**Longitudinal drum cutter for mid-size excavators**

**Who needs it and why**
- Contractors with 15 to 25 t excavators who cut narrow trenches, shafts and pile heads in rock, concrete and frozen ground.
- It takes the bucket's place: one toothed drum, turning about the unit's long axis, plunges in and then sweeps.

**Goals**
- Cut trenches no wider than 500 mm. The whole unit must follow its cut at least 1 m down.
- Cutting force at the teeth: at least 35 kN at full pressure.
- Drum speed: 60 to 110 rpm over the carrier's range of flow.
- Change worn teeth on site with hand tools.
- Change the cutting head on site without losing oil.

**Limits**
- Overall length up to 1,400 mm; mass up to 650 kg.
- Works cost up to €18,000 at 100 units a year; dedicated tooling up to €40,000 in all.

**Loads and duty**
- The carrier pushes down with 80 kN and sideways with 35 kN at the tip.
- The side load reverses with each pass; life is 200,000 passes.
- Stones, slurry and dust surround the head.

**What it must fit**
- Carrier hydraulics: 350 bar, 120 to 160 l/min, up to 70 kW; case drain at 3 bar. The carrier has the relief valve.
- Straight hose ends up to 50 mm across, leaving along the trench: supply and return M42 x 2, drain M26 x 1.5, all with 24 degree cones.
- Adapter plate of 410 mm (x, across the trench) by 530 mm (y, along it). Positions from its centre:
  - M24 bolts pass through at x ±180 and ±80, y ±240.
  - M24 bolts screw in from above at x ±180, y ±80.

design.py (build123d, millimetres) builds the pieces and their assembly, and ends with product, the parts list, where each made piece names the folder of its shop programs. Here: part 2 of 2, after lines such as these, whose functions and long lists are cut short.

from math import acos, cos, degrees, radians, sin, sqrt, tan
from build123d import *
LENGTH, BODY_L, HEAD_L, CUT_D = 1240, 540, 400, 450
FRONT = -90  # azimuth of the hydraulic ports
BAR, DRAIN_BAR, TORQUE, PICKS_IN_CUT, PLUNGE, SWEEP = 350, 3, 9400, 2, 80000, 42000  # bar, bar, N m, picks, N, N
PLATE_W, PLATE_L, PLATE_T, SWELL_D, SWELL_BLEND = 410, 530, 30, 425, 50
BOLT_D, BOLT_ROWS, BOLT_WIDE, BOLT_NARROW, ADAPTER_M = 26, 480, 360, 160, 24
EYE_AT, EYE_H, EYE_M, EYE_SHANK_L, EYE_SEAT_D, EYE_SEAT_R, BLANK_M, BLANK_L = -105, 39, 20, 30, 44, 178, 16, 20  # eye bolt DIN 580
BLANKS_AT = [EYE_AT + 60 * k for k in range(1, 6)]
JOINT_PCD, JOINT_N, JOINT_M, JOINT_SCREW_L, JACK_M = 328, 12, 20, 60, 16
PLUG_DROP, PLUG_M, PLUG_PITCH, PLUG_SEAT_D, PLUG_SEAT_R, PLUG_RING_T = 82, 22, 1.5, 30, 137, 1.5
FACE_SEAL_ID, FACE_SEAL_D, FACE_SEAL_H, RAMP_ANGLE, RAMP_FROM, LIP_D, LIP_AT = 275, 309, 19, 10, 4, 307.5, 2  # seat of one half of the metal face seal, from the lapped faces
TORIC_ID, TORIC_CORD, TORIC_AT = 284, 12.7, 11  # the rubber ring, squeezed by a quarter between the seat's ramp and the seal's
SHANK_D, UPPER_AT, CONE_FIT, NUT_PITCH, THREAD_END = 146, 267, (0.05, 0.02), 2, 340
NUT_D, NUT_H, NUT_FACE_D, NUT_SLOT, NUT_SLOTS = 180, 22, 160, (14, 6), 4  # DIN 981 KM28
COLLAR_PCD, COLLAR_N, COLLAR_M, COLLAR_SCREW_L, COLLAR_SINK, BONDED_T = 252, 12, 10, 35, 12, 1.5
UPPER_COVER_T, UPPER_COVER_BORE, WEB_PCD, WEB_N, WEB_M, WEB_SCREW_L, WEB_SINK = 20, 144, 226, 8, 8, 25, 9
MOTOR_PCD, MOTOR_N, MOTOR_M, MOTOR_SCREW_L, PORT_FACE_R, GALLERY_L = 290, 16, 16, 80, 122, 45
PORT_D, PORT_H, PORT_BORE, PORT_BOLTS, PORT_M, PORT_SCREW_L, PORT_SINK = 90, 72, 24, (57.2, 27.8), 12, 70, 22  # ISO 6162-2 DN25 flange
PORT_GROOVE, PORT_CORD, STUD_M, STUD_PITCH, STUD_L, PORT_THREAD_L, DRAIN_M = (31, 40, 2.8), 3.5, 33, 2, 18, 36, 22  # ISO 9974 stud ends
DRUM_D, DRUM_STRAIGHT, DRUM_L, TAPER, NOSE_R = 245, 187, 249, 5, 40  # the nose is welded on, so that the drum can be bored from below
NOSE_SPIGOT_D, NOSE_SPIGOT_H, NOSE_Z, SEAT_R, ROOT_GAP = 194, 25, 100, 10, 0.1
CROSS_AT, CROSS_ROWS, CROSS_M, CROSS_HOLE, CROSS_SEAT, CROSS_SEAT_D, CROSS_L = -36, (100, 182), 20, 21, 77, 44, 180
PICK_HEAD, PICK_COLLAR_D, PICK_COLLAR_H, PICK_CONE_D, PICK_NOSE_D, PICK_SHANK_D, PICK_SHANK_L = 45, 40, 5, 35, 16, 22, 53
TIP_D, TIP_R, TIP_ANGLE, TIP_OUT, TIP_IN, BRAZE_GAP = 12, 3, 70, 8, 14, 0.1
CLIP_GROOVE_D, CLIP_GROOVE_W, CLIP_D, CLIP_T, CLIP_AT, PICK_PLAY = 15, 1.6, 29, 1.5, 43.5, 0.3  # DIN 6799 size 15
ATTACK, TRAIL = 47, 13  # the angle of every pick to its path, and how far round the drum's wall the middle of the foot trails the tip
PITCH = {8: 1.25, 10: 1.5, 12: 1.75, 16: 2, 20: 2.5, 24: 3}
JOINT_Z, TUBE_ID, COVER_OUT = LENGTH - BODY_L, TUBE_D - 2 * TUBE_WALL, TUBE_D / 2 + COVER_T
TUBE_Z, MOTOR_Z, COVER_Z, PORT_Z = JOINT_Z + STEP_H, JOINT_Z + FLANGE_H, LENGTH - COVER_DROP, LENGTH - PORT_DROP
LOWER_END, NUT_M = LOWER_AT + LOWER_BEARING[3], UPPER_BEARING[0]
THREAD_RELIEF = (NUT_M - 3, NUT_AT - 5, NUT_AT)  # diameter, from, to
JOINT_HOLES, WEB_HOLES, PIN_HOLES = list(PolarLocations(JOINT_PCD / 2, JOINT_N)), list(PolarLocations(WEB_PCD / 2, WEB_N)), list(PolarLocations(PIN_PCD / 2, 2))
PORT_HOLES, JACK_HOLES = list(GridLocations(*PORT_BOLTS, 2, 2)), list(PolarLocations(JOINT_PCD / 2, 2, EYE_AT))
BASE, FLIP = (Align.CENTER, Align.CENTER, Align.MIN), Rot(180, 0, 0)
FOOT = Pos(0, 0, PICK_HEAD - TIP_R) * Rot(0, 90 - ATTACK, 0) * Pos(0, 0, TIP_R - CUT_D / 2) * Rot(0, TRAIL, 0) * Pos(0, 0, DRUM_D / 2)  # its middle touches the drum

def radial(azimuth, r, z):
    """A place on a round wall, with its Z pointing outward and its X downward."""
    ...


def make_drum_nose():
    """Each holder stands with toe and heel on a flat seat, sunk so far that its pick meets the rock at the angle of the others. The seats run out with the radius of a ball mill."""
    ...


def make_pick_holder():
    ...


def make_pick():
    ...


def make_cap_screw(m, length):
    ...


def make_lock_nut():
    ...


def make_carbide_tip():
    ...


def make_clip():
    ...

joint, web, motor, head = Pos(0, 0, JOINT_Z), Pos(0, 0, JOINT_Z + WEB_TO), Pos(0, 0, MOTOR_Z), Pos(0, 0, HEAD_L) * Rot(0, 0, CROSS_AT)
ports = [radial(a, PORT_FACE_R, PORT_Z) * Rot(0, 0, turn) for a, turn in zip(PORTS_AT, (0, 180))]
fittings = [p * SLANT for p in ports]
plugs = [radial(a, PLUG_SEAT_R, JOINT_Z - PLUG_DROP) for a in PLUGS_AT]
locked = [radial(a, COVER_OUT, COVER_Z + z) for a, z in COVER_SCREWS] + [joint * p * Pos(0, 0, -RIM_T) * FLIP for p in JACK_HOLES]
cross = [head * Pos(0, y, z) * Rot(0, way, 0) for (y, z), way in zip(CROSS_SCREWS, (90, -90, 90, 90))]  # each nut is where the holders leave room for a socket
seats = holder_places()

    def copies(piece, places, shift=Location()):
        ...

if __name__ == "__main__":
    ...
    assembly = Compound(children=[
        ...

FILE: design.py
        Pos(0, 0, NOSE_Z) * make_drum_nose(),  # Drum nose-1
        *copies(make_cap_screw(CROSS_M, CROSS_L), cross, FLIP * Pos(0, 0, CROSS_SEAT)),  # Cross screw
        *copies(make_lock_nut(), cross, Pos(0, 0, CROSS_SEAT)),  # Lock nut
        *copies(make_pick_holder(), seats),  # Pick holder
        *copies(make_pick(), seats),  # Pick
        *copies(make_carbide_tip(), seats, Pos(0, 0, PICK_HEAD)),  # Carbide tip
        *copies(make_clip(), seats, Pos(0, 0, -CLIP_AT - CLIP_GROOVE_W) * Rot(0, 0, 180)),  # Retaining clip
    ])

    def named(piece, count):
        return [f"{piece}-{k + 1}" for k in range(count)]

    def put(names, way=None, travel=0):
        return {"put": names if isinstance(names, list) else [names], **({"from": tuple(way), "travel": travel} if way else {})}

    def each(piece, places, travel, axis="z_dir"):
        return [put(f"{piece}-{k}", getattr(Plane(p), axis), travel) for k, p in enumerate(places, 1)]

    def made(folder, material, finish, **more):
        return {"folder": folder, "material": material, "finish": finish, **more}

    def bought(name, material="steel", finish="zinc steel", **more):
        return {"bought": name, "material": material, "finish": finish, **more}

    def rubber(name):
        return bought(name, "rubber NBR", "black rubber")

    def thread(male, d, pitch, start, end):
        return {"male": male, "d": d, "pitch": pitch, "from": tuple(start), "to": tuple(end)}

    def stud(d, pitch, length):
        return [thread(True, d, pitch, (0, 0, 0), (0, 0, -length))]

    def tapped(places, d, pitch, depth):
        return [thread(False, d, pitch, p.position, (p * Pos(0, 0, -depth)).position) for p in places]

    UP, DOWN, FORWARD, PAINT, S355, C45 = (0, 0, 1), (0, 0, -1), (0, -1, 0), "light grey paint", "structural steel S355", "steel C45"
    MOTOR = "radial piston hydraulic motor 1690 cm3/rev 350 bar 70 kW, hub NF E 22-141 90 x 34 x 2.5"
    FACE_SEAL = f"metal face seal {FACE_SEAL_ID} x {FACE_SEAL_D - 6} x {2 * FACE_SEAL_H}"
    LOWER, UPPER = "tapered roller bearing 32230 150 x 270 x 77", "tapered roller bearing 32028 X 140 x 210 x 45"
    picks = range(1, len(seats) + 1)
    motor_threads = tapped([motor.inverse() * p * b for p in ports for b in PORT_HOLES], PORT_M, PITCH[PORT_M], 23)
    motor_threads += tapped([radial(FRONT, PORT_FACE_R, PORT_Z - MOTOR_Z)], DRAIN_M, 1.5, 20)
    drain, cutting = radial(FRONT, PORT_FACE_R, PORT_Z), TORQUE / (CUT_D / 2000) / PICKS_IN_CUT

    def inside(port, out):
        return tuple((port * Pos(0, 0, out)).position)

    product = {
        "name": "Longitudinal drum cutter attachment",
        "yearly": 100,
        "pieces": {
            "Mounting plate": made("mounting_plate", S355, PAINT),
            "Housing tube": made("housing_tube", S355, PAINT),
            "Motor flange": made("motor_flange", S355, PAINT),
            "Port cover": made("port_cover", S355, PAINT),
            "Guard cheek": made("guard_cheek", S355, PAINT),
            "Guard roof": made("guard_roof", S355, PAINT),
            "Label plate": made("label_plate", "aluminium 5052-H32", "aluminium"),
            "Port flange": made("port_flange", C45, "zinc steel"),
            "Upper seal cover": made("upper_seal_cover", C45, "steel"),
            "Bearing housing": made("bearing_housing", "ductile iron", PAINT),
            "Output shaft": made("output_shaft", "alloy steel 42CrMo4", "steel", threads=[thread(True, NUT_M, NUT_PITCH, (0, 0, THREAD_END), (0, 0, THREAD_RELIEF[2]))]),
            "Seal sleeve": made("seal_sleeve", C45, "steel"),
            "Lower seal cover": made("lower_seal_cover", C45, PAINT),
            "Drum": made("drum", S355, PAINT),
            "Drum nose": made("drum_nose", S355, PAINT),
            "Pick holder": made("pick_holder", "alloy steel 42CrMo4", PAINT),
            "Pick": made("pick", "alloy steel 42CrMo4", "steel"),
            "Carbide tip": bought(f"tungsten carbide tip {TIP_D} x {TIP_OUT + TIP_IN}", "tungsten carbide", "blackened steel"),
            "Retaining clip": bought("retaining clip DIN 6799 15", "spring steel", "blackened steel"),
            "Motor case": bought(MOTOR, "cast iron", "black paint", threads=motor_threads),
            "Motor rotor": bought(MOTOR, finish="steel"),
            "Lower bearing cone": bought(LOWER, finish="steel"),
            "Lower bearing cup": bought(LOWER, finish="steel"),
            "Upper bearing cone": bought(UPPER, finish="steel"),
            "Upper bearing cup": bought(UPPER, finish="steel"),
            "Shaft nut": bought("lock nut DIN 981 KM28 M140x2", finish="steel", threads=[thread(False, NUT_M, NUT_PITCH, (0, 0, 0), (0, 0, NUT_H))]),
            "Tab washer": bought("tab washer DIN 5406 MB28", finish="steel"),
            "Face seal fixed ring": bought(FACE_SEAL, "cast iron", "blackened steel"),
            "Face seal turning ring": bought(FACE_SEAL, "cast iron", "blackened steel"),
            "Toric ring": rubber(f"toric ring {TORIC_ID} x {TORIC_CORD} of the face seal"),
            "Shaft seal": rubber("radial shaft seal DIN 3760 140 x 170 x 15, pressure type 5 bar"),
            "Pilot O-ring": rubber("ORING 245x3"),
            "Upper cover O-ring": rubber("ORING 195x3"),
            "Lower cover O-ring": rubber("ORING 225x3"),
            "Sleeve O-ring": rubber("ORING 95x3"),
            "Port O-ring": rubber("ORING 33x3.5"),
            "Main fitting": bought("long stud coupling ISO 8434-1 30S M33x2", threads=stud(STUD_M, STUD_PITCH, STUD_L)),
            "Drain fitting": bought("long stud coupling ISO 8434-1 18L M22x1.5", threads=stud(DRAIN_M, 1.5, 14)),
            "Oil plug": bought("screw plug DIN 908 M22x1.5", threads=stud(PLUG_M, PLUG_PITCH, 12)),
            "Plug ring": bought("sealing ring DIN 7603 22 x 27", "copper", "copper"),
            "Eye bolt": bought("eye bolt DIN 580 M20", threads=stud(EYE_M, PITCH[EYE_M], EYE_SHANK_L)),
            "Lock washer": bought("wedge lock washer pair M16"),
            "Sealing washer": bought("bonded sealing washer M10"),
            "Spring pin": bought("spring pin ISO 8752 6 x 16", "spring steel", "blackened steel"),
            # Cap screws are class 10.9, the motor's 12.9. Screws without a lock washer or lock nut, and the eye bolt, are set with threadlocker
            "Cover screw": {"bought": "ISO4762 M16x30"},
            "Blanking screw": {"bought": "ISO4026 M16x20"},
            "Motor screw": {"bought": "ISO4762 M16x80"},
            "Port screw": {"bought": "ISO4762 M12x70"},
            "Upper cover screw": {"bought": "ISO4762 M8x25"},
            "Housing screw": {"bought": "ISO4762 M20x60"},
            "Lower cover screw": {"bought": "ISO4762 M10x35"},
            "Cross screw": {"bought": "ISO4762 M20x180"},
            "Lock nut": bought("lock nut ISO 7040 M20 class 10", threads=[thread(False, CROSS_M, PITCH[CROSS_M], (0, 0, 0), (0, 0, 17))]),
        },
        "bodies": {
            "housing": ["Mounting plate-1"],
            "drum": ["Output shaft-1", "Motor rotor-1", "Lower bearing cone-1", "Upper bearing cone-1", "Tab washer-1", "Shaft nut-1", "Seal sleeve-1", "Sleeve O-ring-1",
                     "Face seal turning ring-1", "Toric ring-2", "Lower seal cover-1", "Lower cover O-ring-1", "Drum-1", "Drum nose-1",
                     *named("Spring pin", 2), *named("Sealing washer", COLLAR_N), *named("Lower cover screw", COLLAR_N),
                     *named("Cross screw", 4), *named("Lock nut", 4), *named("Pick holder", len(picks))],
            **{f"pick {k}": [f"Pick-{k}", f"Carbide tip-{k}", f"Retaining clip-{k}"] for k in picks},
        },
        "joins": [  # all welds are MAG welds; the holders are set in a jig, preheated to 250 C and welded all round
            ["Mounting plate-1", "Housing tube-1", "weld"], ["Motor flange-1", "Housing tube-1", "weld"],
            ["Guard roof-1", "Port cover-1", "weld"], ["Drum nose-1", "Drum-1", "weld"],
            *[[cheek, other, "weld"] for cheek in named("Guard cheek", 2) for other in ("Port cover-1", "Guard roof-1")],
            *[[f"Label plate-{k}", f"Guard cheek-{k}", "glue"] for k in (1, 2)],
            *[[f"{end} bearing cone-1", "Output shaft-1", "press"] for end in ("Lower", "Upper")],
            *[[f"{end} bearing cup-1", "Bearing housing-1", "press"] for end in ("Lower", "Upper")],
            *[["Toric ring-1", other, "press"] for other in ("Face seal fixed ring-1", "Bearing housing-1")],
            *[["Toric ring-2", other, "press"] for other in ("Face seal turning ring-1", "Lower seal cover-1")],
            ["Shaft seal-1", "Upper seal cover-1", "press"],
            *[[pin, other, "press"] for pin in named("Spring pin", 2) for other in ("Output shaft-1", "Seal sleeve-1")],  # drawn closed and without their slit
            *[[f"Pick holder-{k}", "Drum-1" if (p * FOOT).position.Z > HEAD_L - DRUM_L else "Drum nose-1", "weld"] for k, p in zip(picks, seats)],
            *[[f"Carbide tip-{k}", f"Pick-{k}", "braze"] for k in picks],  # by induction, and quenched from that heat
            *[[f"Retaining clip-{k}", f"Pick-{k}", "snap"] for k in picks],
        ],
        "joints": [  # the motor turns the drum clockwise from above; each pick is free to turn in its holder, so that it wears evenly
            {"name": "cut", "type": "hinge", "on": "housing", "moves": "drum", "at": (0, 0, JOINT_Z), "axis": DOWN},
            *[{"name": f"spin {k}", "type": "hinge", "on": "drum", "moves": f"pick {k}", "at": tuple(p.position), "axis": tuple(Plane(p).z_dir)}
              for k, p in zip(picks, seats)],
        ],
        "order": [  # housing, guard and head are painted after welding, before labels and picks go on
            {"group": "housing", "steps": [put("Housing tube-1"), put("Motor flange-1", DOWN, 40), put("Mounting plate-1", UP, 40)]},  # the flange's fits are turned before the plate goes on
            {"group": "guard", "steps": [put("Port cover-1"), put("Guard roof-1", FORWARD, 100), put(named("Guard cheek", 2), FORWARD, 140),
                                         put("Label plate-1", (-1, 0, 0), 20), put("Label plate-2", (1, 0, 0), 20)]},
            {"group": "head", "steps": [put("Drum-1"), put("Drum nose-1", DOWN, 30), *each("Pick holder", [p * FOOT for p in seats], 110)]},
            *[{"group": f"tipped pick {k}", "steps": [put(f"Pick-{k}"), put(f"Carbide tip-{k}", Plane(p).z_dir, 20)]} for k, p in zip(picks, seats)],
            {"group": "upper cover", "steps": [put("Upper seal cover-1"), put("Upper cover O-ring-1", DOWN, 20), put("Shaft seal-1", UP, 30)]},
            {"group": "face seal", "steps": [put(["Face seal fixed ring-1", "Face seal turning ring-1"]), put("Toric ring-1", UP, 20), put("Toric ring-2", DOWN, 20)]},
            {"group": "motor", "steps": [put(["Motor case-1", "Motor rotor-1"]), put("Pilot O-ring-2", DOWN, 20)]},
            {"group": "bell", "steps": [put("Bearing housing-1"), put("Lower bearing cup-1", DOWN, 140), put("Upper bearing cup-1", UP, 60)]},  # the bell stands on the press table, so no force passes the rollers
            put("Output shaft-1"),
            put("Lower bearing cone-1", UP, 420),  # both cones go on warm
            put("@bell", UP, 460),
            put("Upper bearing cone-1", UP, 220),
            put("Tab washer-1", UP, 180),
            put("Shaft nut-1", UP, 180),  # it sets the bearings, and then the tab is bent into its slot
            put("Lower cover O-ring-1", DOWN, 260),
            put("@face seal", DOWN, 300),  # one half is first pressed into the bearing housing and one into the cover
            put("Lower seal cover-1", DOWN, 280),
            put(named("Sealing washer", COLLAR_N), DOWN, 60),
            put(named("Lower cover screw", COLLAR_N), DOWN, 60),
            put(named("Spring pin", 2), UP, 30),
            put("Sleeve O-ring-1", UP, 130),
            put("Seal sleeve-1", UP, 150),
            put("Pilot O-ring-1", UP, 180),
            put("@housing", UP, 200),
            # tightened to 550 N m with a short hexagon bit in the ring head of a torque wrench, which lies flat over the cone of the bell
            *[{"put": [f"Housing screw-{k}"], "path": [(0, 0, -JOINT_SCREW_L - 0.5), tuple(p.position / 2)]} for k, p in enumerate(JOINT_HOLES, 1)],
            put("@upper cover", UP, 500),
            put(named("Upper cover screw", WEB_N), UP, 60),
            put("@motor", UP, 470),
            put(named("Motor screw", MOTOR_N), UP, 100),  # tightened through the top, with a bit socket on a 400 extension
            *each("Port O-ring", ports, 100),
            *each("Port flange", ports, 100),
            *each("Port screw", [p for p in ports for _ in PORT_HOLES], 100),
            *each("Main fitting", fittings, 60),
            put("Drain fitting-1", FORWARD, 110),
            put("@guard", FORWARD, 150),
            *each("Lock washer", locked, 30),
            *each("Cover screw", locked, 35),
            *each("Blanking screw", [radial(a, 0, 0) for a in BLANKS_AT], 30),
            *each("Eye bolt", [radial(EYE_AT, 0, 0)], 40),
            *each("Plug ring", plugs, 30),
            *each("Oil plug", plugs, 30),
            put("@head", DOWN, 220),
            *each("Cross screw", [p * FLIP for p in cross], CROSS_L + 10),
            *each("Lock nut", cross, 60),
            *[put(f"@tipped pick {k}", Plane(p).z_dir, PICK_SHANK_L + 5) for k, p in zip(picks, seats)],
            *each("Retaining clip", seats, 30, "x_dir"),
        ],
        "carries": [{"on": named("Pick holder", len(picks))[-6:], "newtons": PLUNGE, "way": UP}],
        "spec": {
            "size": [None, PLATE_L, LENGTH],
            "grams": 609000,
            "mates": [["Mounting plate-1", f"M{ADAPTER_M}"]],
            "flows": [  # supply, return and case drain
                {"of": "hydraulic oil", "bar": BAR, "bore": 19, "in": inside(fittings[0], 35), "out": inside(ports[0], -20)},
                {"of": "hydraulic oil", "bar": BAR, "bore": 19, "in": inside(ports[1], -20), "out": inside(fittings[1], 35)},
                {"of": "hydraulic oil", "bar": DRAIN_BAR, "bore": 10, "in": inside(drain, -25), "out": inside(drain, 70)}],
            "work": [{"drive": "cut", "by": "fluid", "out": "cut", "travel": 360, "newtons": 1000 * TORQUE}],
            "loads": [{"joint": "cut", "newton_metres": TORQUE},
                      {"on": "Carbide tip-1", "newtons": cutting / cos(radians(ATTACK)), "way": tuple(-Plane(seats[0]).z_dir)},
                      {"on": "Drum-1", "newtons": SWEEP, "way": (1, 0, 0)},
                      *[{"in": flange, "bar": BAR} for flange in named("Port flange", 2)]],
        },
        "show": [{"move": {"cut": 1440}, "seconds": 6, "steady": True}],
        "stands": False,
        "mounted": ["Mounting plate-1"],
        "digs": [f"{piece}-{k}" for piece in ("Pick", "Carbide tip") for k in picks],
    }
